**Robot vacuum and mop for daily floor care**

**Who and why**
- For households with pets and hard floors who want clean floors every day and seldom want to handle dust.
- Sold by large retail chains, which compare features on the shelf and reopen the price every year. A middle-priced product: cost weighs heavily, but returns cost more.

**Volume**
- 300,000 a year.

**Size and mass**
- Round body, at most 400 mm across without bristles.
- Passes under furniture 115 mm high.
- At most 4.5 kg, without water.

**Cleaning**
- Main brush path at least 130 mm; sweeps at least 25 mm beyond the body on one side.
- At least 6,000 Pa at the fan.
- Emptied about every six weeks of daily use, with up to 0.3 kg of debris. There is no emptying station.
- At least 150 ml of water, spread evenly. Rugs must stay dry.

**Moving about**
- 0.3 m/s; 3 hours on a charge at the lowest suction.
- Crosses door sills up to 10 mm high and stops at stairs.
- Maps rooms, also in the dark.
- Notices a light touch against furniture.

**Must fit our present charging dock**
- Two sprung contacts, 92 mm apart, 55 mm behind the robot's front edge. They reach faces 9 to 13 mm above the floor.
- Infrared beacon straight ahead, 40 to 50 mm above the floor.

**Standards**
- IEC 60335-2-2 for the appliance, IEC 62133-2 for the battery.

**Care by the owner**
- Bin, mop, brushes and front wheel come off without opening the body; the battery can be changed with a screwdriver.

**Our shop**
- Plastics moulding, metalworking, electronics assembly and final assembly, with regular suppliers of motors, sensors, batteries, castings, rubber, textiles, springs and machined parts.

# The design

Axes: x right, y forward, z up, from the floor under the drive axle. Sizes are in mm.

**1. Loads behind the brief**
- Robot, water and debris weigh 3.83 + 0.18 + 0.3 = 4.3 kg, or 42 N. With the caster unloaded, each drive wheel carries 21 N.
- A 70 wheel turns at 82 rpm for 0.3 m/s.
- Three hours from 12.8 V and 3 Ah allow 38.4 / 3 = 12.8 W on average.

**2. Six weeks of dust: press it**
- The bin fills the rear middle. Its chamber is about 187 × 78 × 52. A plate starts 159 from the right wall and stops 34 from it, so it presses debris to about a fifth of its length.
- Pressed debris may fill the 66 to the right of the inlet: 66 × 78 × 52 = 0.27 litres, or about 1.3 litres loose. A plain bin for that, equally wide and high, would be 134 deep instead of 78 and run into the brush head. It fits only in a larger robot, so it loses.
- A Tr8 × 8 screw at 30 rpm moves the plate at 4 mm/s. For 40 N, screw and nut at half efficiency take 40 × 0.008 / π = 0.10 N m and the thrust face about 40 × 0.0067 × 0.2 = 0.05, against the gear motor's 0.25.
- The screw lies inside a still, slotted aluminium tube, so hair has nothing turning to wind on. The plate's 35 long hub slides on that tube and takes the tilt, since the screw sits 14 above the plate's middle.
- The motor stays in the robot. Two 19-tooth gears of module 1.5 part as the bin slides out.

**3. Seeing the room from under a sofa**
- A lidar works in the dark. Its turning part is 21 high; on the deck at z 95 it would reach 116 even without a cover, over the limit.
- It therefore sits inside, and its beam at z 75 leaves through a 14 high slot in the bumper. The robot stays 101 high.
- The price is the view: about 118° to either side of straight ahead, less two thin posts and the tray's props. Nothing is seen behind.

**4. A fan on edge**
- Beside the bin, about 40 is left between bay wall and shell. The fan is 62 across, so it cannot lie flat, and stands on edge in the left flank.
- It draws through the filter in the bin's left wall. A grille with 5.4 openings keeps fingers from the impeller, and a closed duct leads the exhaust through foam to the flank.

**5. Wheels that leave room for the roller**
- A motor and a 17 deep gear case in line with each wheel would reach 62 inward. Even in a 400 wide body, with the wheels 20 further out, that leaves 138 between the motors. The head with its own gear case is 36 wider than its mouth, so the path would be about 100, too little.
- Each motor therefore lies on its suspension pivot, 58.5 ahead of the axle and clear of the head. Three spur stages give 57.8:1.
- Rated torque is 0.35 N m, which at 82 rpm is 3 W from a 10 W motor. At the 0.5 N m peak the last gear pair carries 0.5 / 0.0188 = 27 N on teeth 6 wide.
- Acetal runs on nylon. The arms are PA6-GF30, which keeps the gear centres stiff. Two ball bearings carry each wheel.
- The arm drops 27°, or 27 mm. A spring of about 28 N on a 21.4 lever gives 28 × 21.4 / 58.5 = 10 N at the wheel. A switch reports the drop.

**6. Head and side brush**
- The 42 roller has 145 of rubber vanes in a 147 mouth. It runs at 1,200 rpm through 7:1; 0.05 N m is 6.3 W.
- The head floats on two trunnions, so the roller rises about 6 on rugs. A rubber bellows joins it to the fixed bay.
- The guard's front rises at 26°, which lets crumbs in and rides up sills.
- Three tufts of 70 radius reach 34 beyond the bumper at the front right.

**7. Water under the floor**
- A tank inside the bin would take dust volume. A flat tank under the chassis holds about 199 cm² × 0.91 cm = 180 ml and also carries the pad.
- A pump fills a closed gallery with six 1.2 holes. Surface tension holds 4 × 0.072 / 0.0012 = 240 Pa; the full gallery gives about 100. So clean water should cover all six holes before any of them drips.

**8. Touch, stairs and dock**
- The bumper moves 4 back against two springs and two switches. Its slots also let it yaw.
- The front cliff sensors look down 24 ahead of the caster's contact. Stopping takes 15 at 3 m/s² plus 6 for a 20 ms delay.
- The plated contacts are 14 wide, 92 apart and 10.7 above the floor.

**9. Power and wiring**
- Four LiFePO4 cells lie between head and caster. The pack pushes onto blades under the main board, so changing it needs no cable.
- Each lead ends in a plug on the main board. Flank leads pass over the wheel hoods; bumper and head leads have slack for their motion.

**Making 300,000 a year**
- Housings, arms and gears: injection moulded, mostly with 0.6° draft and 2 to 2.5 walls. Chassis, top cover, bin and bumper need slides for their side openings.
- PC-ABS goes where knocks and screws load the part, ABS on top cover, bin and tank.
- Tyres are moulded over the wheels, and the brush hub over its tufts.
- Gaskets, squeegee and pad: die cut flat.
- Guide tube: extruded with its slot, then sawn. Contacts: stamped. Compactor pinion: sintered in two levels. Caster stem: cold headed.
- Bought: motors, fan, lidar, pump, battery, sensors, bearings, lead screw and filter.

**Assembly and service**
1. Sensors, contacts, pump, fan and compactor motor go into the chassis; the caster goes in from below.
2. Drop in the wheel modules, screw on the hoods, then hook the springs through the hoods' slots.
3. Fit side-brush drive, main board, and tray with lidar.
4. Slide on the bumper and screw its strip beneath.
5. Fit the head from below, the bellows from the bin's bay and the bottom cover from below, then plug in the roller motor from above.
6. Close the top cover with six screws from below.
7. Add battery, roller, guard, side brush, bin and mop.

The owner unlatches the bin, pulls off the mop, unclips the guard and pulls out the caster. One screw frees the side brush, two the battery door.

**Check against the brief**
- Body: met, 358 wide and 361 long, of 400.
- Height: met, 101 under 115.
- Mass: met, 3.83 kg of 4.5.
- Brush path: met, 145 at the vanes for 130. Side reach: met only toward the front right corner, 34; square to the side, the bristles pass the body's full width by just 3. Tufts of 179 + 25 − 112 = 92 radius would end 96 − 92 = 4 ahead of the right tyre's contact and be run over. The brush must move 8 forward and 2 outward, into a bulge of the front wall, and take tufts of 179 + 25 − 114 = 90, which end 104 − 90 = 14 ahead; tested for snagging in wheel and roller.
- Suction: met at the fan, sold as 7,000 Pa for 6,000; leakage to the roller is to be tested.
- Six weeks and 0.3 kg: to be tested with real dust and hair. In 0.27 litres only sandy dirt weighs 0.3 kg; light dust fills the bin first. Pet hair thus misses 0.3 kg. To the buyer: may homes with pets empty it sooner? Even a body of 400 would give only about 87 × 99 × 52 = 0.45 litres, too little for 0.3 kg of hair.
- Water: met, 180 ml, of which about 16 stay below the pump's dip tube; the other 164 exceed the 150 asked. Even spread is to be tested, since detergent lowers surface tension.
- Dry rugs: to be tested. The pad does not lift; a carpet sensor must steer the robot away. It sits 116 left of the middle and misses a rug along the right side, so rugs must first be mapped on a run without the mop.
- Speed: met on known floor, 82 rpm within the motors' power; missed on new floor and at mapped edges, where stairs allow only 0.2 m/s, and just after backing, 0.1. To the buyer: will that do? If not, the front cliff sensors must sit further ahead.
- Three hours: to be tested, with no margin above 1 A, and likely missed: at 60% efficiency the roller alone draws 6.3 / 0.6 = 10.5 W. A power budget must choose a slower roller, cells of more charge in the same size, or both; head, caster and side-brush drive leave no room for a larger pack. At full suction, 7 A empties the pack in about 26 minutes.
- Sills: missed for narrow strips. One under about 21 wide can drop between wheel and tank and catch the tank's front edge. On wider sills, 21 N × 24.5 = 0.51 N m just exceeds peak torque, so a run-up and grip decide; to be tested. The tank needs a ramp ahead of its front wall, tried on narrow strips, as one cut into the tank would take the drip holes. Strips under about 15 wide can also catch the side brush's hub, 3.5 above the floor, once the caster is past them; its rim must slope up to above 10. The wheel drivers need 1.3 A instead of 1: 0.5 × 1.3 = 0.65 N m.
- Stairs: to be tested; the margin is 3 mm, and only while the caster trails. No sensor looks down at the rear, so the robot may back only over floor it has crossed. With the caster swung forward, as after backing, only 8 is left, so the next 100, a dozen times its trail, need 0.1 m/s, which stops in 2 + 2 = 4; by then it trails again. Otherwise new floor and mapped edges need 0.2 m/s, which stops in 7 + 4 = 11.
- Mapping: to be tested with the limited view.
- Light touch: to be tested; about 3 N is expected.
- Dock: contact places met, as is the eye's, 44.5 high for a beacon at 40 to 50; docking is to be tested.
- Owner's care: met; bin, mop, roller, side brush, caster and battery all come out with the top cover closed.
- Standards: to be tested.
- Price: not costed; parts, moulds and assembly must be before release.
- Another weak spot: two posts about 1.5 wide help carry the bumper's upper rim. Thicker ones would hide more from the lidar.

**Next**
The model that follows has none of these changes yet.
1. Ask the buyer about the bin and the lower speeds, then settle stairs, sills, rugs and running time; all six hold up release.
2. Move the side brush and try its longer tufts; the side reach holds up release too.
3. Cost parts, moulds and assembly, also before release.

design.py (build123d, millimetres) builds the pieces and their assembly, and ends with product, the parts list, where each made piece names the folder of its shop programs. Its other words: bodies: what moves as one, the first standing still; joins: how the copies of a body hold; joints: a tree, each at 0 in the pose drawn; stops: copies that meet at the end of a range; couples: gears, screws, belts and cables; followers: pushed along until they touch; rolls: how it runs on the floor; springs: their two ends; cables: drawn only; order: each copy with the way it comes from, and how far; show: about six seconds of the product at work; along: threaded on before the wire is fixed; bends: pressed aside as the other moves; limbs: a latch, tab or flap that bends as part of its piece; yearly: how many are made in a year; spec: the ratings, loads, sizes and flows of such a product; drives: what moves each axis; tools: tool points with their payload; unit: two parts of one bought reducer or screw. Part 1 of 4:

FILE: design.py
"""Round robot vacuum and mop with a lidar behind the bumper and a debris compactor in the bin.

+y is the way of travel, +x the robot's right, z up; the origin lies on the floor under the drive axle.
"""
from functools import cache
from math import acos, atan2, cos, degrees, dist, pi, radians, sin, sqrt, tan

from build123d import *


# Mouldings
WALL, THIN_WALL = 2.5, 2.2
RIB = 1.4
DRAFT = 0.6
LEAN = tan(radians(DRAFT))
LEAD_IN, PRESS, PIN_PRESS = 0.4, 0.06, 0.02
BOSS_D, PILOT_D, CLEAR_D, HEAD_ROOM, COUNTERSINK = 6.2, 2.3, 3.2, 6.6, 1.35  # for thread-forming screws 2.9, ISO 7049 and 7050
SMALL_BOSS_D, SMALL_PILOT_D, SMALL_CLEAR_D = 4.8, 1.7, 2.4  # for thread-forming screws 2.2
SWITCH_BOSS_D, SWITCH_PILOT_D, PEG_D = 4.4, 1.55, 1.9  # for thread-forming screws 2, and the pegs beside them
SIDES = (1, -1)  # right, left

# Rear shell and deck
DECK = 95
SKIRT_Z, SKIRT_R = 21, 176.5
SHOULDER_Z, SHOULDER_R, DECK_R = 91, 174.5, 171
FLANK_END_Y = -13
INNER_R, INNER_SEAM_Z, INNER_SKIRT_Y = 166, 55, 18  # the wall behind the bumper
PANEL_R, PANEL_T, PANEL_SPLIT_X = 162, 1.6, 47
FRONT_DECK_R, FRONT_DECK_UNDER = 163.5, DECK - PANEL_T - WALL
SPLIT_Y = 7  # where the bin's top meets the panels
KEY, KEY_GAP, KEY_Y, KEY_TRAVEL, KEY_PLAY = 20, 0.2, 20.5, 0.25, 0.3
KEY_XS = [PANEL_SPLIT_X + KEY / 2, PANEL_SPLIT_X + 3 * KEY / 2]
VENT_AT, VENT_PITCH, VENT_D, VENT_GRID = (-66, 50), 3.4, 2, (11, 7)  # (y, z) in the right flank, where it airs pump and compactor motor
EXHAUST_AT, EXHAUST_D, EXHAUST_GRID = (-70, 55), 2.4, (11, 12)  # in the left flank

# Bumper
TOP = 101
BUMPER_Y, BUMPER_R, BUMPER_Z = 2, 182, 15.7
CREASE_R, CREASE_Z, CREST_R, LIP_R, LIP_Z = 181, 84, 170, 167, 96.5
BUMPER_FLAT_X, BUMPER_FLAT_LEAN = 179, 2.5
BUMPER_END_Y, BUMPER_END_Z, BUMPER_RISE_Y = -3, 24, 33
SLOT_Z, SLOT_H, SLOT_END, SLOT_POST = 74, 14, 82, 21
FRONT_EYE_Z, FRONT_EYE, FRONT_RECESS, FRONT_EYE_Y = 44.5, (48, 14.5), (62, 26.5), 175.5
SIDE_EYE_Z, SIDE_EYE, SIDE_EYE_BEARING = 43.5, (36, 20), 75.5
EYE_PEGS, SIDE_EYE_SEAT = [(-11, 0), (11, 0)], 175
BUMPER_TRAVEL, BUMPER_SHIFT = 4, 2  # backward, and to each side
STRIP_Z, STRIP_R, BUMPER_BOSS_Z = 13.5, 170, 27
BUMPER_SPRING_X, BUMPER_SPRING_Z, BUMPER_SPRING_Y, BUMPER_SPRING_PIN = 36, 40, (145, 176.3), (4.8, 18)
BUMPER_SWITCH, NOSE_Y = (55, 144.5), 145  # the openings of the front wall lie ahead of NOSE_Y

# Chassis
FLOOR, BELLY_TOP, BELLY_SEAT = 20.7, 13.2, 15.9
FLOOR_UNDER, BELLY = FLOOR - WALL, BELLY_TOP - WALL
BAY_X, BAY_Y, BAY_TOP, BAY_WALL = 106.6, -44.4, 89.6, 3
BAY_EDGE, TOWER_TOP = BAY_X + (DECK - SKIRT_Z) * LEAN, 83
TRAY_Z, TRAY_T, TRAY_R, TRAY_X, TRAY_REAR_Y, DECK_RIB_Z = 65, WALL, 173, 169, 49, 87.5
CELL_D = 26  # 26650 cells
BATTERY, BATTERY_Y, BATTERY_ROOF = (134, 53, 27), 89.5, 41.7
BATTERY_PLUG, BLADES, BLADE_PITCH, BLADE_BLOCK = (57, BATTERY_Y), 7, 2.54, (19.6, 5)  # blade connector under the main board
CHASSIS_GATE = (0, BATTERY_Y - BATTERY[1] / 2 - 3.4)
BELLY_R = (165, 168.5)  # the bottom cover's rim is a ramp for door sills
SENSOR_BOSS_Z, CLIFF, CLIFF_LUG, CLIFF_R, CLIFF_BEARING = 27, (16, 9), 12, 158.5, 10.5  # the front pair looks down 24 ahead of the caster's contact
CARPET_AT, CARPET_D, CARPET_LUG_R, SPEAKER_AT = (-116, 98), 16, 14.5, (-91, 112)
CONTACT_X, CONTACT_Y, CONTACT_T, CONTACT_FOOT = 46, 129, 0.4, FLOOR
CONTACT_W, CONTACT_FACE, CONTACT_TAIL, CONTACT_BEND_R = 14, BELLY, 13, 1.2
CONTACT_WINDOW = (-8.3, 7.5)  # in floor and bottom cover, from the contact's middle outward
CONTACT_HOLES = [(SMALL_CLEAR_D, -11.5), (1.6, -17.5)]  # for the screw and the wire

# Wheel modules, in the arm's frame: x from the axle to the pivot, y up, z outboard
WHEEL_D, WHEEL_W, TRACK, RIM_D = 70, 18, 240, 60
AXLE_Z = WHEEL_D / 2
ARM_X = TRACK / 2 + WHEEL_W / 2 + 1
WHEEL_STAGES = [(0.8, 47, 13), (0.6, 52, 13), (0.5, 48, 12)]  # module, wheel, pinion, from the output back to the motor
SHIFT, BACKLASH, PRESSURE_ANGLE = 0.3, 0.08, 20
WHEEL_AXES = [sum(m * (z + p) / 2 for m, z, p in WHEEL_STAGES[:k]) for k in range(4)]
PIVOT_Y = WHEEL_AXES[-1]
DROP = 27
CASE_T, CASE_WALL, ARM_DEPTH, ARM_R = 2, 1.8, 14.6, (22.3, 13)
EAR, FLAG_R, FLAG_ANGLE = (PIVOT_Y, 21.5), 26.5, 77
ARM_SCREWS = [EAR, (-17.5, 17.5), (36, -19)]
SLEEVE_D, SLEEVE_L, STUB_D = 31.4, 23, 8
GEAR_PIN_D, WHEEL_DRIVE = 2, (7.4, 5.8)  # the wheel's shaft and its flats
WELL_X, WELL_Y, HOOD_TOP, HOOD_STEP = (108, 150), (-40, 79.5), 75, 64.8
HOOD_SCREWS, HOOD_PEGS, HOOD_PEG_D = [(105, 38), (105, -30), (153, 20)], [(105, 32), (105, -24)], 2.4
SPRING_X, ANCHOR_Y, ANCHOR_Z, ANCHOR = 137.5, -31.5, 66, (3, 5.4)
TREAD_LUGS, SPOKES = 20, 6

# Motors and switches as sold
MOTOR_D, MOTOR_L, MOTOR_SHAFT, MOTOR_BOSS, MOTOR_SCREW = 27.7, 37.8, 2.3, 10, 8  # face of a 385 motor
FLAT_MOTOR_D, FLAT_MOTOR_L, FLAT_MOTOR_SCREW = 32, 19.5, 8.5  # face of a 500 motor
GEAR_MOTOR_D, GEAR_MOTOR_L, GEAR_MOTOR_SCREW = 25, 39, 8.5  # face of a 25GA gear motor
SWITCH_T, SWITCH_PEGS, SWITCH_HINGE, SWITCH_REACH, SWITCH_LIFT = 5.8, [(-3.25, 0), (3.25, 0)], (-5.4, 5.3), 10.8, 12.5
SWITCH_TIP, SWITCH_PRESSED, SWITCH_PITCH = 5.1, 6.15, 5.08

# Key switch and loudspeaker as sold
TACT_SWITCH_W = 6  # body, both ways
TACT_SWITCH_H = 5  # height of the button's top over the board
TACT_SWITCH_HB = 3.5  # height of the body over the board
TACT_SWITCH_BUTTON = 3.5  # button diameter
TACT_SWITCH_PY = 4.5  # terminals apart along y
TACT_SWITCH_LEG = 0.7  # terminal width
TACT_SWITCH_SPAN = 9  # width over the terminals
SPEAKER_D = 28  # outside diameter
SPEAKER_H = 5  # depth over all
SPEAKER_RIM = 2  # width of the gasket on the rim
SPEAKER_RIM_H = 0.6  # gasket thickness
SPEAKER_TRAY = 2.6  # basket depth, rim to floor
SPEAKER_FLOOR = 22  # diameter of the basket's floor
SPEAKER_CUP = 13.5  # magnet cup diameter
SPEAKER_VENT = 2.2  # vents in the floor

# Cleaning head
ROLLER_D, ROLLER_Y, ROLLER_L, PATH = 42, 6, 152, 147
ROLLER_Z = ROLLER_D / 2
TUBE_D, TUBE_WALL, VANES, VANE_TWIST = 25, 1, 6, 30
CHAMBER_R, HEAD_X, HEAD_Z, GUARD_T = 22.5, (-78, 86), 5, 2.2
HEAD_STAGES, HEAD_TRAIN_ANGLE = [(1, 28, 20), (0.5, 60, 12)], 70
HEAD_AXES = [sum(m * (z + p) / 2 for m, z, p in HEAD_STAGES[:k]) for k in range(3)]
HEAD_DEPTH, HEAD_SCREWS = 14.8, [(12, 18.6), (12, -18.6), (55.5, 0)]
HEAD_PIVOT, HEAD_ARM_X, HEAD_PIN_D, FLOAT = (54, 15.85), 55, 5, (-2.5, 7)  # the roller sinks 2 and rises 6
HEAD_BAY, COAMING_Z = (-98, 95, -25.5, 39), 33
GUARD_HOOK_X, GUARD_LEDGE, GUARD_LEDGE_Z, GUARD_MOUTH = 42, 1.6, 22, (-11, 26)
GUARD_REACH = CHAMBER_R + THIN_WALL + GUARD_LEDGE + 0.05  # from the roller's axis to the hooks
GUARD_LUG = (8, 4, 0.8)  # length, height and lead-in of the lugs that locate the guard inside the head's walls
GUARD_END_LUG, GUARD_REAR_LUG_X = (HEAD_X[1] - 0.2, -9), 60
RAMP_Y, RAMP_ANGLE = (20.5, 37.5), 26  # the guard's front rises over sills and lets crumbs of 5 in
SQUEEGEE_Z, SQUEEGEE_T = (0.3, 6.5), 1
DUCT, DUCT_Z, SPOUT_Y = (54, 14), 41, -24
CUFF_L, SPOUT_BARB, SPOUT_BARB_Y = 6.5, (30, 1), (0.6, 2.8)  # the barb stands in a slot of the bellows' cuff; from the spout's end
BELLOWS_Y, BELLOWS_FLANGE, BELLOWS_HOLE = BAY_Y + 0.2, 3.9, 5.2  # the hole's margin round the duct

# Side brush
BRUSH_AT, BRUSH_R, BRUSH_ARM_R, BRUSH_ARM_Z, BRUSH_ARMS, BRUSH_ANGLE = (112, 96), 70, 33, 6.5, 3, 40
TUFT_D, TUFT_ROOT = 2.8, 8
BRUSH_STAGE, BRUSH_TRAIN_ANGLES, BRUSH_DEPTH = (0.5, 44, 12), (148, 148, 273), 15
BRUSH_SHOULDER, BRUSH_DRIVE = -4.5, (5.6, 4.7)  # the spindle's end and its flats
BRUSH_SCREWS = [(-4, 20), (-9, -14.5)]

# Caster and lidar
CASTER_Y, CASTER_D, CASTER_W, TRAIL, CASTER_WELL_D, CASTER_ROOF, CASTER_TOP, STEM_D = 140, 22, 14, 8, 39, 29, 40, 5
FORK_NOSE, FORK_SOLE = 7, [(-14, 7.5), (-8, 3), (-4, 3), (17.5, 13)]  # (y, z) of the fork's lower edge, a skid that lifts the nose onto a sill
STEM_GROOVE = (CASTER_TOP + 0.2, CASTER_TOP + 0.95)
LIDAR_Y, LIDAR_D, LIDAR_Z, TURRET_D, LIDAR_LUG_R, LIDAR_SOCKET = 124, 62, 57, 50, 36, (-12, 22)

# Bin
BIN_HALF, BIN_Z, BIN_TOP = 106, 30, SHOULDER_Z
BOX_X, BOX_Y, CEILING = 96, (-131, -50), 76  # the dust chamber
FINGER, FINGER_Y = (62, 25.5), -69.5
GRIP, GRIP_Z, GRIP_DEPTH, GRIP_DOTS, GRIP_PITCH = (60, 27), 75, 3, (6, 4), 3.2
BUTTON, BUTTON_Z = (34, 18), 41.5
LATCH_PIVOT, LATCH_SWING, LATCH_ARM_Z, LATCH_SPRING, LATCH_REST = (-61, 90.7), 6, 84.5, (37, -70.5), (37, -77.5)
LATCH_HALF = 10  # half the width of its arm
BUTTON_PIVOT, BUTTON_SWING, BUTTON_SPRING_Z, BUTTON_SEAT_Y = (-165, 89.5), 3, 57, -149.5
DOOR_PIVOT, DOOR_SWING, DOOR_RIM, EAR_X = (-49.3, 33.7), 187, 29, BOX_X + 2.5
TRUNNION_D, BUTTON_PIN_D, BUTTON_HALF, BIN_OUT = 3, 4, 14, 270
LUG_D, TONGUE_Y, KEEPER_PLAY, SHUT_OFF = 2 * (DOOR_PIVOT[1] - BIN_Z) - 0.4, BOX_Y[0] + 10, 0.2, 3
KEEPERS = [  # lips in the bay that hold the bin down: their plan, and the top of what slides under them
    ((BOX_X - 7, BOX_X, DOOR_PIVOT[0], BAY_Y + 0.3), DOOR_PIVOT[1] + LUG_D / 2), ((BIN_HALF - 4, BAY_X + 0.2, BOX_Y[0] + 1, TONGUE_Y - 1), SKIRT_Z + WALL)]
COMPACTOR_STAGE, COMPACTOR_GEAR_Z, PINION_HUB_Z = (1.5, 19, 19), (3.4, 7.6), 10.3  # gears that part as the bin is drawn out; from its right wall
DRIVE_Y, SCREW_Z, LEAD = -62, 64, 8
SCREW_Y = DRIVE_Y - COMPACTOR_STAGE[0] * sum(COMPACTOR_STAGE[1:]) / 2
GUIDE_TUBE, GUIDE_SLOT = (17, 13.6), 4.2  # it shields the lead screw and carries the plate
PLATE_X, STROKE, PLATE_HUB, MAGNET_AT = -66, 125, (11, 24), (-61, 40)  # the hub stands out behind and ahead of the plate's face
PLATE_RIB, PLATE_RIB_Y = 1.5, 6  # ribs on the plate's back: thickness, and their place either side of the screw
HOME_X = PLATE_X - PLATE_HUB[0]
CAP_X, CAP_T, CAP_SCREW, GUIDE_END_X = -87, 3, (6.5, 14), 92.6
NUT_D, NUT_L, NUT_LUG, NUT_SCREW, SCREW_END = 13.4, 24, (3.8, 12, 8), (SCREW_Y, SCREW_Z - 14.8), (6, 4.6)  # the lug's width, reach and length; diameter and flats
FILTER, FILTER_AT, FILTER_FACE_X = (62, 38), (-94, 54), 104.9
FAN_AT, FAN_X, FAN_INLET_D, FAN_LUGS = (-86, 56), -110.3, 24, [(-134, -62), (-119, -49)]
FAN_OUTLET, FAN_OUTLET_AT, FAN_DEPTH = (12.4, 26), (-59.8, 50), 17
GRILLE_D, GRILLE_BAR, GRILLE_PITCH = 32, 1.6, 7  # finger guard before the impeller
EXHAUST_BOX, EXHAUST_X, FOAM, FOAM_BEARING, FOAM_R = (-89, -47, 32, 78), -139, (46, 46, 5), -114, 168.4
SEAT_X = 108.9  # flat seats sunk into the bay's walls
HALL_AT = (-70, -36)

# Mop
PAD_R, PAD_T, TAPE_T, MOP_Y, TANK_Z = 156, 4, 1, -46, 2.6  # once the tank is welded, the floor squeezes the pad by 1 against it
TANK_R, TANK_TOP, TANK_T, TANK_DIVIDER_Y = (157, 166), 14.3, THIN_WALL, -131  # holds 180 ml
PORTS, FILL_AT, FILL_D = [(116, -58), (128, -58)], (0, -82), 14  # suction, return
GALLERY_X, GALLERY_W, GALLERY_WALL, DRIPS, DRIP_PITCH, DRIP_D = 130, 2.8, 1.8, 6, 48, 1.2
WELD_RIDGE, BREATHER_AT, TANK_RIB = (0.8, 0.4), (-24, -82), (45, -85)
TANK_RIM = TANK_TOP - WELD_RIDGE[1]  # the tank is drawn before the weld, with the lid standing on its energy director
MOP_HOOK_BEARING, MOP_HOOK_Z = 124, 28
PUMP_AT, PUMP_LUG, BARB_AT = (122, -84, 34), (137, -72), (6, 5.5)

# Boards
BOARD, BOARD_Z, BOARD_T = (-69, 69, 48, 112), 49.5, 1.6
KEY_BOARD, KEY_BOARD_Z, KEY_BOARD_SCREWS = (24, 98, 10, 32), 83.1, [(41, KEY_Y), (93, KEY_Y)]
SOCKET_H, SOCKET_DEPTH, PLUG_OUT = 4.8, 7.6, 2.5  # JST PH, side entry
FAN_SOCKET, FAN_PINS = (15.8, 14.5, 9.4), (3.96, 13.4)  # JST VH, 4 ways, side entry; the pins' pitch, and how far they stand behind the mouth
SOCKETS = {  # ways of a PH socket, edge of the main board, place along it
    "roller": (2, "rear", -28), "left cliff": (3, "rear", -19.5), "fan": ("VH", "rear", -6), "compactor home": (3, "rear", 7.5),
    "keys": (4, "rear", 18), "pump": (2, "rear", 27.5), "compactor": (2, "rear", 35), "right cliff": (3, "rear", 43.5), "wall": (3, "rear", 53),
    "left wheel": (7, "left", 71), "speaker": (2, "left", 85),
    "right wheel": (7, "right", 71), "side brush": (2, "right", 55),
    "carpet": (3, "front", -43), "left bumper": (2, "front", -33), "left front cliff": (3, "front", -22), "lidar": (4, "front", -10.5), "dock eye": (3, "front", 1),
    "dock": (2, "front", 11), "right front cliff": (3, "front", 22), "right bumper": (2, "front", 33)}


def polar(r, angle, about=(0, 0)):
    return about[0] + r * cos(radians(angle)), about[1] + r * sin(radians(angle))


def bearing(r, angle, y=0):
    """A place at an angle from straight ahead, positive to the right."""
    return polar(r, 90 - angle, (0, y))


def both(*places):
    return [(s * x, y) for x, y in places for s in SIDES]


def turned(point, about, angle):
    return polar(dist(point, about), degrees(atan2(point[1] - about[1], point[0] - about[0])) + angle, about)


def shifted(places, by):
    return [(x + by[0], y + by[1]) for x, y in places]


# Screws and posts
TOWERS = both((158, -30), (113.5, -121), (75, 46.5))
TRAY_SCREWS = both((85, 77), (70, 138))
TRAY_PILLARS = both((45, 56), (53, 152))
BOARD_SCREWS = both((52, 74), (52, 96))
BELLY_SCREWS = both((30, 48), (88, 46))
DOOR_SCREWS = [(75, 69), (-75, 88)]
STRIP_SCREWS = both(*[bearing(177, a, BUMPER_Y) for a in (14, 42, 68)])
GUIDE_POSTS, GUIDE_D = both(*[bearing(159, a) for a in (31, 57)]), 7.4  # the bottom cover is screwed to their ends
CAP_SCREWS = [(CAP_X + CAP_SCREW[0], SCREW_Y + s * CAP_SCREW[1]) for s in SIDES]
LIDAR_SCREWS = [polar(LIDAR_LUG_R, a, (0, LIDAR_Y)) for a in (30, 150, 270)]
CLIFFS = [*[(bearing(CLIFF_R, s * CLIFF_BEARING), 90 - s * (90 + CLIFF_BEARING)) for s in SIDES], *[(at, -90) for at in both((156.5, 0))]]  # middle, way of the lug
CLIFF_SCREWS = [polar(CLIFF_LUG, a, at) for at, a in CLIFFS]
CARPET_LUG = polar(CARPET_LUG_R, -25, CARPET_AT)
CONTACT_SCREWS, CONTACT_LEADS = [both((CONTACT_X + along, CONTACT_Y)) for _, along in CONTACT_HOLES]
SOUND_HOLES = [SPEAKER_AT, *[polar(7, a, SPEAKER_AT) for a in range(0, 360, 60)]]
DRIP_HOLES = [((k - (DRIPS - 1) / 2) * DRIP_PITCH, MOP_Y - TANK_T - GALLERY_W / 2) for k in range(DRIPS)]
HARNESS_Z, HARNESS_RIB_X, FLANK_WAY = 66, (48, 88), (140, 84)
SWITCH_LEAD_Y = 31
BRUSH_AXES = [(0, 0)]
for way in BRUSH_TRAIN_ANGLES:
    BRUSH_AXES.append(polar(BRUSH_STAGE[0] * (BRUSH_STAGE[1] + BRUSH_STAGE[2]) / 2, way, BRUSH_AXES[-1]))
FLAG_TIP = polar(FLAG_R - 1, FLAG_ANGLE + DROP, (PIVOT_Y, 0))
DROP_SWITCH = (TRACK / 2, FLAG_TIP[0] - 1 - SWITCH_PRESSED)
BUMPER_SWITCH_HOLES = [shifted(both(BUMPER_SWITCH), hole) for hole in SWITCH_PEGS]  # pegs, screws
DROP_SWITCH_HOLES = shifted(SWITCH_PEGS, DROP_SWITCH)

CUT, KEEP = Mode.SUBTRACT, Mode.INTERSECT
ACROSS = Plane.YZ  # sketch (y, z), depth along +x
FROM_REAR = Plane.XZ  # sketch (x, z), depth along -y
HEAD_PLANE = Plane((HEAD_X[0], ROLLER_Y, ROLLER_Z), x_dir=(0, *polar(1, HEAD_TRAIN_ANGLE)), z_dir=(-1, 0, 0))


def facing(angle, y=0):
    """An upright sketch plane whose depth runs outward at that bearing."""
    return Plane((0, y, 0), x_dir=(*bearing(1, angle - 90), 0), z_dir=(*bearing(1, angle), 0))


# Sketches

def rect(x0, x1, y0, y1, r=0):
    with BuildSketch() as s:
        with Locations(((x0 + x1) / 2, (y0 + y1) / 2)):
            RectangleRounded(abs(x1 - x0), abs(y1 - y0), r) if r else Rectangle(abs(x1 - x0), abs(y1 - y0))
    return s.sketch


def panes(size, *places, r=0, grow=0):
    w, h = size[0] + 2 * grow, size[1] + 2 * grow
    with BuildSketch() as s:
        with Locations(*places or [(0, 0)]):
            RectangleRounded(w, h, r + grow) if r else Rectangle(w, h)
    return s.sketch


def discs(d, *places):
    with BuildSketch() as s:
        with Locations(*places or [(0, 0)]):
            Circle(d / 2)
    return s.sketch


def ring(d, bore, *places):
    return discs(d, *places) - discs(bore, *places)


def polygon(*corners):
    turn = sum(a[0] * b[1] - a[1] * b[0] for a, b in zip(corners, corners[1:] + corners[:1]))
    with BuildSketch() as s:
        Polygon(*corners[::1 if turn > 0 else -1], align=None)
    return s.sketch


def wrap(*circles):
    """The outline of a band round (centre, radius) circles, listed anticlockwise."""
    ways = [degrees(atan2(b[1] - a[1], b[0] - a[0]) - acos((ra - rb) / dist(a, b))) for (a, ra), (b, rb) in zip(circles, circles[1:] + circles[:1])]
    with BuildSketch() as s:
        with BuildLine():
            for k, (at, r) in enumerate(circles):
                to, r_to = circles[(k + 1) % len(circles)]
                CenterArc(at, r, ways[k - 1], (ways[k] - ways[k - 1]) % 360)
                Line(polar(r, ways[k], at), polar(r_to, ways[k], to))
        make_face()
    return s.sketch


def flatted(d, across):
    return discs(d) & panes((across, d + 1))


def teeth(module, count, shift):
    """Involute teeth, the first along +x."""
    alpha, pitch_r = radians(PRESSURE_ANGLE), module * count / 2
    base, tip, root = pitch_r * cos(alpha), pitch_r + module * (1 + shift), pitch_r - module * (1.25 - shift)
    involute = lambda a: tan(a) - a
    half = lambda r: degrees((pi / 2 + 2 * shift * tan(alpha) - BACKLASH) / count + involute(alpha) - involute(acos(base / max(r, base))))
    foot = base if base - root > 0.3 * module else root
    tooth = [Edge.make_three_point_arc(*[polar(r, side * half(r)) for r in (foot, (foot + tip) / 2, tip)]) for side in SIDES]
    tooth += [Edge.make_line(polar(root, side * half(foot)), polar(foot, side * half(foot))) for side in SIDES if foot > root]
    tooth += [Edge.make_line(polar(tip, -half(tip)), polar(tip, half(tip))), Edge.make_line(polar(root, half(foot)), polar(root, 360 / count - half(foot)))]
    with BuildSketch() as s:
        make_face([edge.rotate(Axis.Z, 360 * k / count) for k in range(count) for edge in tooth])
    return s.sketch


# Features

def prism(sketch, start, end, draft=DRAFT, on=Plane.XY):
    """The sketch, drawn at depth start and extruded to end; it narrows by the draft on the way, and widens if that is negative."""
    solids = []
    for face in sketch.faces():
        solid = Solid.extrude(face.moved(Pos(0, 0, start)), (0, 0, end - start))
        if draft:
            walls = [f for f in solid.faces() if abs(f.normal_at().Z) < 0.5]
            solid = solid.draft(walls, Plane((0, 0, start), z_dir=(0, 0, end - start)), draft)
        solids.append(solid.moved(on.location))
    return Part(solids)


def lathe(*corners):
    """(r, z) corners revolved about z."""
    return Solid.revolve(polygon(*corners).face().rotate(Axis.X, 90), 360, Axis.Z)


def pad(sketch, start, end, draft=DRAFT, on=Plane.XY):
    add(prism(sketch, start, end, draft, on))


def pocket(sketch, start, end, draft=DRAFT, on=Plane.XY):
    add(prism(sketch, start, end, draft, on), mode=CUT)


def trim(sketch, start, end, draft=0, on=Plane.XY):
    add(prism(sketch, start, end, draft, on), mode=KEEP)


def bores(d, places, mouth, floor, on=Plane.XY, lead=LEAD_IN):
    """Straight holes with a lead-in at the mouth."""
    way = 1 if floor > mouth else -1
    pin = lathe((0, mouth), (d / 2 + lead, mouth), (d / 2, mouth + way * lead), (d / 2, floor), (0, floor))
    add([pin.moved(on.location * Pos(*at)) for at in places], mode=CUT)


def pegs(d, places, root, tip, on=Plane.XY, lead=0.3):
    """Straight pins and journals with a lead-in at the tip."""
    way = 1 if tip > root else -1
    pin = lathe((0, root), (d / 2, root), (d / 2, tip - way * lead), (d / 2 - lead, tip), (0, tip))
    add([pin.moved(on.location * Pos(*at)) for at in places])


def bosses(places, root, top, deep=8.5, d=BOSS_D, pilot=PILOT_D, on=Plane.XY):
    """Screw bosses, widening from the top to the root, with their pilot holes."""
    pad(discs(d, *places), top, root, -DRAFT, on)
    bores(pilot, places, top, top - deep * (1 if top > root else -1), on, 0.3)


def cups(places, face, seat, t=WALL, room=HEAD_ROOM, hole=CLEAR_D):
    """Sunk seats for screw heads: face is the outside, seat bears on the boss."""
    way = 1 if seat > face else -1
    pad(discs(room + 3, *places), face + way, seat)
    pocket(discs(room, *places), face, seat - way * t)
    pocket(discs(hole, *places), face, seat, 0)


# The skin

@cache
def rear_skin(inset=0):
    """The round rear shell, or the room inside it."""
    low = SKIRT_R + (SKIRT_R - SHOULDER_R) * SKIRT_Z / (SHOULDER_Z - SKIRT_Z)
    return lathe((0, 0), (low - inset, 0), (SHOULDER_R - inset, SHOULDER_Z - 0.4 * inset), (DECK_R - 0.45 * inset, DECK - inset), (0, DECK - inset))


@cache
def front_skin(inset=0):
    """The deck and the wall that stand behind the bumper."""
    r = lambda z: INNER_R - inset + (INNER_SEAM_Z - z) * LEAN
    return lathe((0, 0), (r(0), 0), (r(DECK - 3), DECK - 3 - 0.4 * inset), (FRONT_DECK_R - 0.5 * inset, DECK - inset), (0, DECK - inset))


@cache
def bumper_skin(inset=0):
    """The bumper as a solid half drum with its two flats, or the room inside it."""
    low = BUMPER_R + (BUMPER_R - CREASE_R) * (BUMPER_Z - BELLY) / (CREASE_Z - BUMPER_Z)
    crease, crest = (CREASE_R - inset, CREASE_Z - 0.25 * inset), (CREST_R + 0.1 * inset, TOP - (TOP - LIP_Z) * inset / WALL)
    flat = lambda z: BUMPER_FLAT_X - inset - (z - BUMPER_Z) * tan(radians(BUMPER_FLAT_LEAN))
    with BuildPart() as drum:
        with BuildSketch(Plane((0, BUMPER_Y, 0), x_dir=(0, -1, 0), z_dir=(-1, 0, 0))):
            with BuildLine():
                Polyline(crest, (0, crest[1] + inset), (0, BELLY), (low - inset, BELLY), crease)
                SagittaArc(crease, crest, -0.7)
            make_face()
        revolve(axis=Axis((0, BUMPER_Y, 0), (0, 0, 1)))
        trim(polygon((-flat(0), 0), (flat(0), 0), (flat(110), 110), (-flat(110), 110)), 10, -200, DRAFT * inset / WALL, FROM_REAR)
    return drum.part


def vent_holes(side, middle, grid, d):
    """Staggered holes that run square across the robot."""
    columns, rows = grid
    places = [((c - (columns - 1 - r % 2) / 2) * VENT_PITCH, (r - (rows - 1) / 2) * VENT_PITCH) for r in range(rows) for c in range(columns - r % 2)]
    return prism(discs(d, *shifted(places, middle)), side * 145, side * 175, 0, ACROSS)


def cover_room():
    return (rear_skin(WALL) & prism(rect(-200, 200, -200, FLANK_END_Y - 1.2), 0, TOP)) + front_skin(WALL)


def beam_gap():
    """Where the inner skirt is left out for the lidar's beam and the chassis."""
    return prism(rect(-200, 200, INNER_SKIRT_Y - 0.8, 200), 0, SLOT_Z + SLOT_H / 2 + 2)


def chassis_gap():
    """Where the chassis's wall stands under the inner skirt."""
    return front_skin(-0.2) & prism(rect(-200, 200, -200, 200), 0, INNER_SEAM_Z, 0)


def bay_cutter():
    return prism(rect(-BAY_EDGE, BAY_EDGE, -200, BAY_Y + 0.7), DECK, 0)


def key_field(front, grow=0):
    """The keys' width, from the panels' rear edge forward."""
    return rect(PANEL_SPLIT_X - grow, PANEL_SPLIT_X + 2 * KEY + grow, 0, front + grow)


def make_top_cover():
    with BuildPart() as cover:
        add(rear_skin() & prism(rect(-200, 200, -200, FLANK_END_Y + 0.8), SKIRT_Z, TOP))
        add(front_skin() & prism(rect(-200, 200, FLANK_END_Y - 5, 200), INNER_SEAM_Z, TOP, 0))
        add([cover_room(), beam_gap(), chassis_gap()], mode=CUT)
        pad(discs(2 * FRONT_DECK_R + 1.6) & rect(-200, 200, SPLIT_Y - WALL, 200), FRONT_DECK_UNDER, DECK - 2, 0)
        pad(rect(-BAY_EDGE - 2, BAY_EDGE + 2, BAY_Y, SPLIT_Y + 1.6), BAY_TOP, DECK - 2, 0)
        pocket((discs(2 * PANEL_R + 0.4) & rect(-200, 200, SPLIT_Y, 200)) - key_field(KEY_Y - KEY / 2), DECK - PANEL_T, TOP, 0)  # bed of the panels
        pocket(rect(-BAY_EDGE, BAY_EDGE, BAY_Y - 1, SPLIT_Y), DECK - WALL - 0.4, TOP, 0)  # under the bin's top
        add(bay_cutter(), mode=CUT)
        pocket(rect(PANEL_SPLIT_X, PANEL_SPLIT_X + 2 * KEY, KEY_Y - KEY / 2, KEY_Y + KEY / 2), FRONT_DECK_UNDER, TOP)
        pad(rect(-LATCH_HALF - 1, LATCH_HALF + 1, BAY_Y + 0.8, BAY_Y + 2.6), BAY_TOP + 1, LATCH_ARM_Z + 3)  # catch for the bin's latch
        pad(panes((RIB, 84), *both((32, 108))) + panes((RIB, 84), *both((104, 72))) + panes((250, RIB), (0, 70)), FRONT_DECK_UNDER + 0.5, DECK_RIB_Z)  # ribs
        pad(panes((52, RIB), *both((136, -18))) + panes((RIB, 62), *both((BAY_EDGE + 6, -80))), DECK - 2, DECK_RIB_Z)
        bosses(TOWERS, DECK - 2, TOWER_TOP, 9)
        bosses(KEY_BOARD_SCREWS, FRONT_DECK_UNDER + 0.5, KEY_BOARD_Z + BOARD_T, 6, SMALL_BOSS_D, SMALL_PILOT_D)
        bosses(TRAY_PILLARS, FRONT_DECK_UNDER + 0.5, FRONT_DECK_UNDER - 2.5, 2.5, pilot=3.5)  # sockets for the tray's props
        add([vent_holes(1, VENT_AT, VENT_GRID, VENT_D), vent_holes(-1, EXHAUST_AT, EXHAUST_GRID, EXHAUST_D)], mode=CUT)
    return cover.part


def front_deck():
    return discs(2 * PANEL_R) & rect(-200, 200, SPLIT_Y + 0.2, 200)


def make_woven_panel():
    with BuildPart() as panel:  # the weave is the tool's texture
        pad(front_deck() & rect(-200, PANEL_SPLIT_X - 0.2, 0, 200), 0, PANEL_T, 3)
    return panel.part


def make_smooth_panel():
    with BuildPart() as panel:
        pad((front_deck() & rect(PANEL_SPLIT_X + 0.1, 200, 0, 200)) - key_field(KEY_Y + KEY / 2, 0.15), 0, PANEL_T, 3)
    return panel.part


def make_key():
    """It lies on its switch, with play between flange and deck."""
    high, low = DECK - FRONT_DECK_UNDER, -KEY_PLAY - 1.2
    with BuildPart() as key:
        pad(panes((KEY, KEY), r=0.7, grow=-KEY_GAP), -KEY_PLAY, high)
        pad(panes((KEY - 2 * KEY_GAP, KEY + 2.2), r=0.7), low, -KEY_PLAY, 0)  # flange under the deck
        pocket(panes((KEY - 3.4, KEY - 3.4), r=1), low, high - 1.6)
        pad(discs(3), high - 1.6, KEY_BOARD_Z + BOARD_T + TACT_SWITCH_H - FRONT_DECK_UNDER)  # stem on the switch
    return key.part


def slot_cutter():
    """The lidar's slot, flaring outward, with its round ends and its two posts."""
    flare = lambda r: SLOT_H / 2 + (r - CREASE_R) * tan(radians(1.5))
    band = lathe(*[(r, SLOT_Z + s * flare(r)) for r, s in ((170, -1), (190, -1), (190, 1), (170, 1))]).moved(Pos(0, BUMPER_Y))
    end_y = bearing(CREASE_R, SLOT_END, BUMPER_Y)[1]
    with BuildPart() as slot:
        pad(rect(-168, 168, end_y, 200), 0, TOP, 0)
        for s in SIDES:
            pad(rect(end_y, 120, SLOT_Z - SLOT_H / 2 - 0.2, SLOT_Z + SLOT_H / 2 + 0.2, 4), s * 165, s * 195, -DRAFT, ACROSS)
            x, y = bearing(CREASE_R, s * SLOT_POST, BUMPER_Y)
            pocket(polygon((x - 1, y - 12), (x + 1, y - 12), (x + 0.5, y + 12), (x - 0.5, y + 12)), 0, TOP, 0)
        add(band, mode=KEEP)
    return slot.part


def side_eye_cutter():
    """The side window's opening; its rear edge runs square across the robot."""
    flare, (wide, high) = tan(radians(91 - SIDE_EYE_BEARING)), SIDE_EYE
    frames = [rect(-wide / 2 - flare * out, wide / 2, SIDE_EYE_Z - high / 2 - out / 50, SIDE_EYE_Z + high / 2 + out / 50, 6).wire().moved(Pos(0, 0, CREASE_R - 5.5 + out)) for out in (-2, 10)]
    return Solid.make_loft(frames, ruled=True).moved(facing(SIDE_EYE_BEARING, BUMPER_Y).location)


def side_eye(grow=0):
    return panes(SIDE_EYE, (0, SIDE_EYE_Z), r=6, grow=grow)


def front_recess(wall=0):
    """The bevelled hollow round the front window."""
    return prism(panes(FRONT_RECESS, (0, FRONT_EYE_Z), r=7.5, grow=1.3 * wall), FRONT_EYE_Y + 8.5, FRONT_EYE_Y + 2 - wall, 36, facing(0))


def front_eye(grow=0):
    return panes(FRONT_EYE, (0, FRONT_EYE_Z), r=4, grow=grow)


def bumper_rise():
    return prism(polygon((BUMPER_RISE_Y, BUMPER_Z), (BUMPER_END_Y - 1, BUMPER_END_Z), (BUMPER_END_Y - 1, 0), (200, 0), (200, BUMPER_Z)), -200, 200, 0, ACROSS)


def bumper_tips():
    """The room inside the bumper's two upper tips, which opens toward the rear."""
    return [bumper_skin(WALL).moved(Pos(s * 0.3, -8)) & prism(rect(s * 150, s * 200, -20, 10), CREASE_Z + 2, TOP, 0) for s in SIDES]


def make_bumper():
    finger_y = BUMPER_SWITCH[1] + SWITCH_PRESSED + BUMPER_TRAVEL
    fingers = [(s * BUMPER_SWITCH[0] + SWITCH_TIP, finger_y) for s in SIDES]
    springs = both((BUMPER_SPRING_X, BUMPER_SPRING_Z))
    with BuildPart() as bumper:
        add(bumper_skin())
        add([bumper_skin(WALL), *bumper_tips()], mode=CUT)
        pocket(discs(2 * LIP_R, (0, BUMPER_Y)), TOP, LIP_Z - 2, 2)
        trim(rect(-200, 200, BUMPER_END_Y - 0.5, 200), 0, TOP + 1, DRAFT)
        add(bumper_rise(), mode=CUT)
        inner = [front_recess(2), prism(discs(7.4, *springs), BUMPER_SPRING_Y[1], 185, 0, facing(0)),
                 prism(panes((2, 30), *shifted(fingers, (0, 15))) + panes((2 * BUMPER_SHIFT + 2, 2), *shifted(fingers, (0, 1))), BUMPER_BOSS_Z, FLOOR + 1)]  # fingers on the switches
        shade = lathe(*[(r, SLOT_Z + SLOT_H / 2 + up) for r, up in ((TRAY_R, 1), (190, 0.3), (190, 2.8), (TRAY_R, 2.1))]).moved(Pos(0, BUMPER_Y))  # over the slot
        add([part & bumper_skin(WALL / 2) for part in (*inner, shade & prism(rect(-200, 200, 60, 200), 0, TOP))])
        pad(discs(BUMPER_SPRING_PIN[0], *springs), BUMPER_SPRING_Y[1], BUMPER_SPRING_Y[1] - BUMPER_SPRING_PIN[1], 1.5, facing(0))  # they keep the springs from buckling
        bosses(STRIP_SCREWS, BUMPER_BOSS_Z, BUMPER_Z, 9)
        add([front_recess(), prism(front_eye(), FRONT_EYE_Y - 1, 190, 0, facing(0)), side_eye_cutter(), slot_cutter()], mode=CUT)
    return bumper.part


def make_bumper_strip():
    """Its slots widen from the posts' seats, so that the bumper also gives to a blow on one corner."""
    corners = [(0, 0.15), *both((BUMPER_SHIFT, BUMPER_TRAVEL - 0.15))]
    slots = [wrap(*[(at, GUIDE_D / 2 + 0.15) for at in shifted(corners, post)]) for post in GUIDE_POSTS]
    with BuildPart() as strip:
        pad(ring(2 * BUMPER_R - 0.4, 2 * STRIP_R, (0, BUMPER_Y)) & rect(-BUMPER_FLAT_X, BUMPER_FLAT_X, BUMPER_RISE_Y, 200), STRIP_Z, BUMPER_Z, 0)
        for x, y in GUIDE_POSTS:  # ears
            pad(wrap(((x, y + 2.5), GUIDE_D / 2 + 5.1), ((x * 1.08, y * 1.08 + 2), 8)), STRIP_Z, BUMPER_Z, 0)
        add([prism(slot, STRIP_Z, BUMPER_Z, 0) for slot in slots], mode=CUT)
        bores(CLEAR_D, STRIP_SCREWS, STRIP_Z, BUMPER_Z, lead=COUNTERSINK)  # the heads lie flush, clear of door sills
    return strip.part


def make_front_window():
    with BuildPart() as window:
        pad(panes(FRONT_EYE, r=4, grow=-0.1), 0, 1.8, 0)
        pad(panes(FRONT_EYE, r=4, grow=1.8), -1.4, 0, 0)
        pegs(PEG_D, EYE_PEGS, -1.4, -4.4)
    return window.part


def make_side_window():
    """Drawn looking along +y from the bumper's middle."""
    skin = lambda inset: bumper_skin(inset).moved(Pos(0, -BUMPER_Y)).rotate(Axis.Z, SIDE_EYE_BEARING)
    with BuildPart() as window:
        add(prism(side_eye(-0.1), 170, 190, 0, facing(0)) & skin(0.3))
        add(prism(side_eye(2), 170, 190, 0, facing(0)) & skin(WALL))
        add(skin(WALL).moved(Pos(0, -1.3)), mode=CUT)
        pad(discs(3.6, *shifted(EYE_PEGS, (0, SIDE_EYE_Z))), 178.6, SIDE_EYE_SEAT, DRAFT, facing(0))
        pegs(PEG_D, shifted(EYE_PEGS, (0, SIDE_EYE_Z)), SIDE_EYE_SEAT, SIDE_EYE_SEAT - 3, facing(0))
    return window.part


# The bin

def bin_plan(inset=0):
    return rect(-BOX_X + inset, BOX_X - inset, -200, BOX_Y[1] - inset, 1.2) + rect(-BIN_HALF + inset, BIN_HALF - inset, -200, BOX_Y[0] - inset)


def chamber(inset=WALL):
    return rect(-BOX_X + inset, BOX_X - inset, BOX_Y[0] - WALL + inset, BOX_Y[1] - inset, 1.5)


def tail_plan():
    """The room between the dust chamber and the round rear wall."""
    return rect(-BIN_HALF + WALL, BIN_HALF - WALL, -200, BOX_Y[0] - 1.7)


def grip_cutter():
    return prism(panes(GRIP, (0, GRIP_Z), r=5, grow=0.3), SHOULDER_R + 3, 160, 8, FROM_REAR) - rear_skin(GRIP_DEPTH)

def make_bin():
    upper = (BIN_TOP - BIN_Z) * LEAN + 1.6  # the walls thin toward the lid
    wall_x = BOX_X - 1.5
    with BuildPart() as box:
        add(prism(bin_plan(), BIN_Z, BIN_TOP) & rear_skin())
        add([prism(chamber(), BIN_Z, CEILING), prism(tail_plan(), BIN_Z, CEILING) & rear_skin(WALL)], mode=CUT)
        add(prism(bin_plan(upper) & discs(2 * SHOULDER_R - 3.4), BIN_TOP, CEILING + WALL), mode=CUT)
        add((prism(rect(-GRIP[0] / 2 - 2, GRIP[0] / 2 + 2, GRIP_Z - GRIP[1] / 2 - 2, CEILING + 2), SHOULDER_R + 1, 160, 8, FROM_REAR) & rear_skin(1)) - rear_skin(GRIP_DEPTH + 2))
        add(prism(panes((GRIP[0] + 4, 20), (0, -170)) - discs(2 * (SHOULDER_R - GRIP_DEPTH - 2)), BIN_TOP - 0.5, CEILING + 1, -DRAFT) & rear_skin(1))
        add(grip_cutter(), mode=CUT)
        dots = [((c - (GRIP_DOTS[0] - 1) / 2) * GRIP_PITCH, GRIP_Z + (r - (GRIP_DOTS[1] - 1) / 2) * GRIP_PITCH) for c in range(GRIP_DOTS[0]) for r in range(GRIP_DOTS[1])]
        pegs(1.5, dots, SHOULDER_R - GRIP_DEPTH - 0.5, SHOULDER_R - GRIP_DEPTH + 1, FROM_REAR)
        pocket(panes(BUTTON, (0, BUTTON_Z), r=4), 170, 180, -1, FROM_REAR)
        pocket(panes(DUCT, (0, DUCT_Z), r=3), -BOX_Y[1] - 1, -BOX_Y[1] + 4, 0, FROM_REAR)  # inlet
        ribs = panes((RIB, 100), *both((45, -105))) + panes((2 * wall_x - 0.4, RIB), (0, -105)) + panes((2 * wall_x - 10, RIB), (0, -135))
        pad(ribs, BIN_TOP, CEILING + 1, -DRAFT)
        # bearings and stops of latch and button
        pad(panes((2.2, 11), *both((FINGER[0] / 2 + 1.6, LATCH_PIVOT[0]))), CEILING + 1, LATCH_PIVOT[1] + 1.5)
        pocket(wrap((LATCH_PIVOT, TRUNNION_D / 2 + 0.1), ((LATCH_PIVOT[0], DECK), TRUNNION_D / 2 + 0.2)), -40, 40, 0, ACROSS)
        pocket(rect(-LATCH_HALF - 0.5, LATCH_HALF + 0.5, BOX_Y[1] - 4, BOX_Y[1] + 1), BIN_TOP, turned((BOX_Y[1] - 0.1, LATCH_ARM_Z), LATCH_PIVOT, -LATCH_SWING)[1])
        pad(discs(3.4, LATCH_REST), CEILING + 1, LATCH_ARM_Z)
        pocket(rect(-BUTTON[0] / 2 - 0.7, BUTTON[0] / 2 + 0.7, BUTTON_PIVOT[0] - 2.2, BUTTON_SEAT_Y - 1.5), CEILING, CEILING + WALL, 0)
        pad(panes((2.4, 6), *both((20.2, BUTTON_PIVOT[0] + 0.5))), CEILING + 1, BUTTON_PIVOT[1] - BUTTON_PIN_D / 2 - 0.05)
        pad(rect(-5, 5, BUTTON_SEAT_Y - 0.2, BUTTON_SEAT_Y + 2) + rect(-0.9, 0.9, BUTTON_SEAT_Y, BOX_Y[0] - 1) + panes((1.8, 3), *both((4.5, BUTTON_SEAT_Y - 0.4))), CEILING + 1, BUTTON_SPRING_Z - 5)
        pad(panes((12, 1.8), *[(PLATE_X + STROKE + 6, SCREW_Y + s * 20) for s in SIDES]), CEILING + 1, CEILING - 4, 0)  # end stops of the plate
        pad(discs(BOSS_D, *CAP_SCREWS), CEILING + 1, CEILING + 10)
        bores(PILOT_D, CAP_SCREWS, CEILING, CEILING + 8.5, lead=0.3)
        # both side walls: hinge lugs, seats and holes
        for s in SIDES:
            pad(discs(LUG_D, DOOR_PIVOT) & rect(BOX_Y[1] - 1.9, 0, 0, TOP), s * BOX_X, s * (BOX_X - 8), 0, ACROSS)
            bores(TRUNNION_D - PRESS, [DOOR_PIVOT], s * BOX_X, s * (BOX_X - 7.3), ACROSS, 0.2)
        pad(panes(FILTER, FILTER_AT, r=3, grow=2.5), -wall_x, -BOX_X, 0, ACROSS)
        pocket(panes(FILTER, FILTER_AT, r=3), -BOX_X, -BOX_X + 4, 0, ACROSS)
        pad(discs(17, (SCREW_Y, SCREW_Z)), wall_x, BOX_X + 2, DRAFT, ACROSS)
        bores(12.4, [(SCREW_Y, SCREW_Z)], BOX_X + 2, BOX_X - 0.1, ACROSS, 0.3)  # room for an O-ring 10 x 1.5
        pocket(discs(10.2, (SCREW_Y, SCREW_Z)), BOX_X, BOX_X - 4, 0, ACROSS)
    return box.part


def make_bin_lid():
    under, top_inset = DECK - WALL, (BIN_TOP - BIN_Z) * LEAN
    with BuildPart() as lid:
        pad(rect(-BIN_HALF, BIN_HALF, -200, SPLIT_Y - 0.8, 0.8), under, DECK, 0)
        pad(bin_plan(top_inset) - (bin_plan(top_inset + 1.6) & discs(2 * SHOULDER_R - 4)), BIN_TOP, under, 0)  # welding rim
        add(rear_skin(), mode=KEEP)
        pocket(rect(-LATCH_HALF - 0.5, LATCH_HALF + 0.5, BOX_Y[1] - 4, BOX_Y[1] + 1), BIN_TOP, under, 0)
        pad(panes((1.4, 24), *both((BOX_X - top_inset - 2.4, -90))) + panes((24, 1.4), *both((60, BOX_Y[1] - top_inset - 2.4)), *both((60, BOX_Y[0] + 20))), under, BIN_TOP - 1, 0)  # locating tongues
        pad(panes((2.4, 8), *both((BUTTON_HALF + 1.6, BUTTON_PIVOT[0] + 0.6))), under + 0.5, BUTTON_PIVOT[1] - 1.3)  # forks over the button's trunnions
        pocket(wrap((BUTTON_PIVOT, BUTTON_PIN_D / 2 + 0.1), ((BUTTON_PIVOT[0], 80), BUTTON_PIN_D / 2 + 0.2)), -30, 30, 0, ACROSS)
        pegs(3.8, [LATCH_SPRING], under + 0.5, under - 1.2)
        pocket(panes(FINGER, (0, FINGER_Y), r=0.8), under, DECK, 0)
    return lid.part


def finger_ridge(grow=0):
    rear = FINGER_Y - FINGER[1] / 2 + 4
    return rect(-FINGER[0] / 2 + 6 - grow, FINGER[0] / 2 - 6 + grow, rear - 0.5, rear + 1.5 + grow)


def make_bin_latch():
    """The grey frame of the finger recess, pivoted at its front: fingers draw the ridge on its rear wall back or up, which rocks the hook down."""
    mid, low, front = LATCH_ARM_Z + 1.1, CEILING + WALL + 2.3, FINGER_Y + FINGER[1] / 2
    outer, inner = panes(FINGER, (0, FINGER_Y), r=1, grow=-0.5), rect(-FINGER[0] / 2 + 2.6, FINGER[0] / 2 - 2.6, front - 2.6, front - FINGER[1] + 4, 1)
    hook_y = BAY_Y + 2.6
    with BuildPart() as latch:
        for end in (DECK, low):
            pad(outer - inner, mid, end)
        pocket(inner, DECK - 1.4, DECK, -45)
        pad(finger_ridge(), low, low + 3, 0)
        for s in SIDES:
            pegs(TRUNNION_D, [LATCH_PIVOT], s * (FINGER[0] / 2 - 1), s * (FINGER[0] / 2 + 3.5), ACROSS)
        stiffener = rect(1 - FINGER[0] / 2, FINGER[0] / 2 - 1, front - 1, front + 3.8)
        tab = rect(FINGER[0] / 2 - 2, LATCH_SPRING[0] + 3.5, LATCH_REST[1] - 2, LATCH_SPRING[1] + 3.3, 1)
        pad(rect(-LATCH_HALF, LATCH_HALF, front - 1, hook_y + 4.5) + stiffener + tab, LATCH_ARM_Z, LATCH_ARM_Z + THIN_WALL, 0)
        pad(polygon((hook_y, mid), (hook_y + 4.5, mid), (hook_y + 4.5, LATCH_ARM_Z + THIN_WALL), (hook_y + 0.9, LATCH_ARM_Z + 4.5), (hook_y + 0.4, LATCH_ARM_Z + 4.5)), 1 - LATCH_HALF, LATCH_HALF - 1, 0, ACROSS)
        for x in (1.2 - LATCH_HALF, 0, LATCH_HALF - 1.2):  # gussets that carry a pull on the bin
            pad(polygon((front - 1, mid), (BAY_Y - 0.5, mid), (BAY_Y - 0.5, LATCH_ARM_Z + THIN_WALL + 0.4), (front - 1, BIN_TOP)), x - RIB / 2, x + RIB / 2, 0, ACROSS)
        pegs(3.8, [LATCH_SPRING], mid, LATCH_ARM_Z + THIN_WALL + 1.2)
    return latch.part


def make_door_button():
    """A lever that hangs inside the rear wall: the button presses its hook off the door."""
    y, hook_z = -BUTTON_PIVOT[0], SKIRT_Z + WALL + 0.8
    with BuildPart() as button:
        add(prism(panes(BUTTON, (0, BUTTON_Z), r=4, grow=-0.3), y + 1.1, 180, DRAFT, FROM_REAR) & rear_skin(-0.3))
        pad(rect(-BUTTON_HALF, BUTTON_HALF, hook_z, BUTTON_PIVOT[1]) + panes(BUTTON, (0, BUTTON_Z), r=4, grow=-0.3), y - 1.1, y + 1.1, 0, FROM_REAR)
        add(prism(panes(BUTTON, (0, BUTTON_Z), r=4, grow=-2.1), y - 2, 180, DRAFT, FROM_REAR) & rear_skin(1.7), mode=CUT)
        for s in SIDES:
            pegs(BUTTON_PIN_D, [BUTTON_PIVOT], 0, s * 22, ACROSS)
        pad(polygon((-y, hook_z), (-y - 3.5, hook_z + 0.4), (-y - 5.5, hook_z + 1.5), (-y - 5.5, hook_z + 2.1), (-y, hook_z + 2.1)), -5, 5, 0, ACROSS)
        add(prism(discs(3, (0, BUTTON_SPRING_Z)), y, 180, DRAFT, FROM_REAR) & rear_skin(WALL))  # rests on the wall
        pegs(4.4, [(0, BUTTON_SPRING_Z)], y - 1.1, y - 2.6, FROM_REAR)
    return button.part


def catch_window():
    return prism(rect(-6.3, 6.3, -SKIRT_R + WALL + 0.2, BUTTON_PIVOT[0] - 3.2), SKIRT_Z, SKIRT_Z + WALL + 2.9)


def make_bin_door():
    top, floor, hook_z = BIN_Z - 0.3, SKIRT_Z + WALL, SKIRT_Z + WALL + 0.8
    stop_y = turned((BUTTON_PIVOT[0] + 1.1, hook_z + 1.5), BUTTON_PIVOT, BUTTON_SWING)[0]
    with BuildPart() as door:
        add(prism(bin_plan(), SKIRT_Z, top) & rear_skin())
        add([prism(chamber(3.4), top, floor), prism(tail_plan() & discs(2 * (SKIRT_R - WALL - 0.3)), top, floor)], mode=CUT)
        pocket(rect(-BOX_X - 0.1, BOX_X + 0.1, BOX_Y[0] - WALL, 0), DOOR_RIM, top, 0)  # bed of the gasket
        ear = discs(7, DOOR_PIVOT) + polygon(polar(3.4, 0, DOOR_PIVOT), polar(3.4, 130, DOOR_PIVOT), (BOX_Y[1] - 14, SKIRT_Z + 3), (BOX_Y[1] - 14, SKIRT_Z), (BOX_Y[1], SKIRT_Z))
        tongue = polygon((BOX_Y[0] - 1, SKIRT_Z), (TONGUE_Y, SKIRT_Z), (TONGUE_Y, floor - 1.2), (TONGUE_Y - 3, floor), (BOX_Y[0] - 1, floor))
        for s in SIDES:  # hinge ears, and tongues that slide under the bay's rear lips
            pad(tongue, s * (BOX_X - 1), s * (BIN_HALF - 0.5), 0, ACROSS)
            pad(ear, s * (BOX_X + 0.3), s * EAR_X, 0, ACROSS)
            pad(ear & rect(-200, BOX_Y[1] - 0.6, 0, DOOR_RIM), s * (BOX_X - 0.5), s * (BOX_X + 1), 0, ACROSS)
            pocket(discs(TRUNNION_D + 0.2, DOOR_PIVOT), s * BOX_X, s * (BOX_X + 3), 0, ACROSS)
        lip_y = BUTTON_PIVOT[0] - 3.5
        pad(polygon((lip_y, hook_z + 2.1), (lip_y, hook_z + 2.6), (lip_y - 2, hook_z + 4.3), (-SKIRT_R + 2, hook_z + 4.3), (-SKIRT_R + 2, hook_z + 2.1)), -6, 6, 0, ACROSS)  # catch
        add(catch_window(), mode=CUT)
        pad(rect(-5, 5, stop_y, stop_y + 1.8), floor, hook_z + 1.5, 0)  # the button's stop
    return door.part


# Chassis and underside

def well_plan(side, inset=0):
    return rect(side * (WELL_X[0] + inset), side * (WELL_X[1] - inset), WELL_Y[0] + inset, WELL_Y[1] - inset, 4 - inset) & discs(2 * (INNER_R - inset))


def battery_plan(grow=0):
    return panes((BATTERY[0] + 2, BATTERY[1] + 2), (0, BATTERY_Y), r=2, grow=grow)


def on_plan(sketch, angle):
    """A sketch drawn straight ahead, swung round to a bearing."""
    return sketch.rotate(Axis.Z, -angle)


def nose_holes():
    """Openings in the front wall for the bumper's springs, fingers and dock eye."""
    return panes((10, 10), *both((BUMPER_SPRING_X, BUMPER_SPRING_Z)), r=3) + panes((34, 17), (0, FRONT_EYE_Z), r=3) + panes((22, 8), *both((BUMPER_SWITCH[0] + 1, FLOOR + 4.2)), r=1)


def head_forks():
    return panes((2.6, HEAD_PIN_D + 4.4), *both((HEAD_ARM_X - 3.4, HEAD_PIVOT[0]), (HEAD_ARM_X + 3.4, HEAD_PIVOT[0])))


def cliff_plan(grow=0):
    return Sketch() + [panes(CLIFF, r=2, grow=grow).rotate(Axis.Z, a).moved(Pos(*at)) for at, a in CLIFFS]


def contact_windows():
    return Sketch() + [rect(*[s * (CONTACT_X + end) for end in CONTACT_WINDOW], CONTACT_Y - CONTACT_W / 2 - 0.3, CONTACT_Y + CONTACT_W / 2 + 0.3, 0.5) for s in SIDES]


def fan_grille():
    """The openings between the bars."""
    cells = [((i - 1.5) * GRILLE_PITCH, (j - 1.5) * GRILLE_PITCH) for i in range(4) for j in range(4)]
    return panes((GRILLE_PITCH - GRILLE_BAR,) * 2, *shifted(cells, FAN_AT), r=0.6) & discs(GRILLE_D, FAN_AT)


def keeper_windows():
    """The room under the bin's lips, which opens through the floor."""
    return [prism(rect(s * x0, s * x1, y0, y1), top + KEEPER_PLAY, FLOOR_UNDER, -SHUT_OFF) for (x0, x1, y0, y1), top in KEEPERS for s in SIDES]
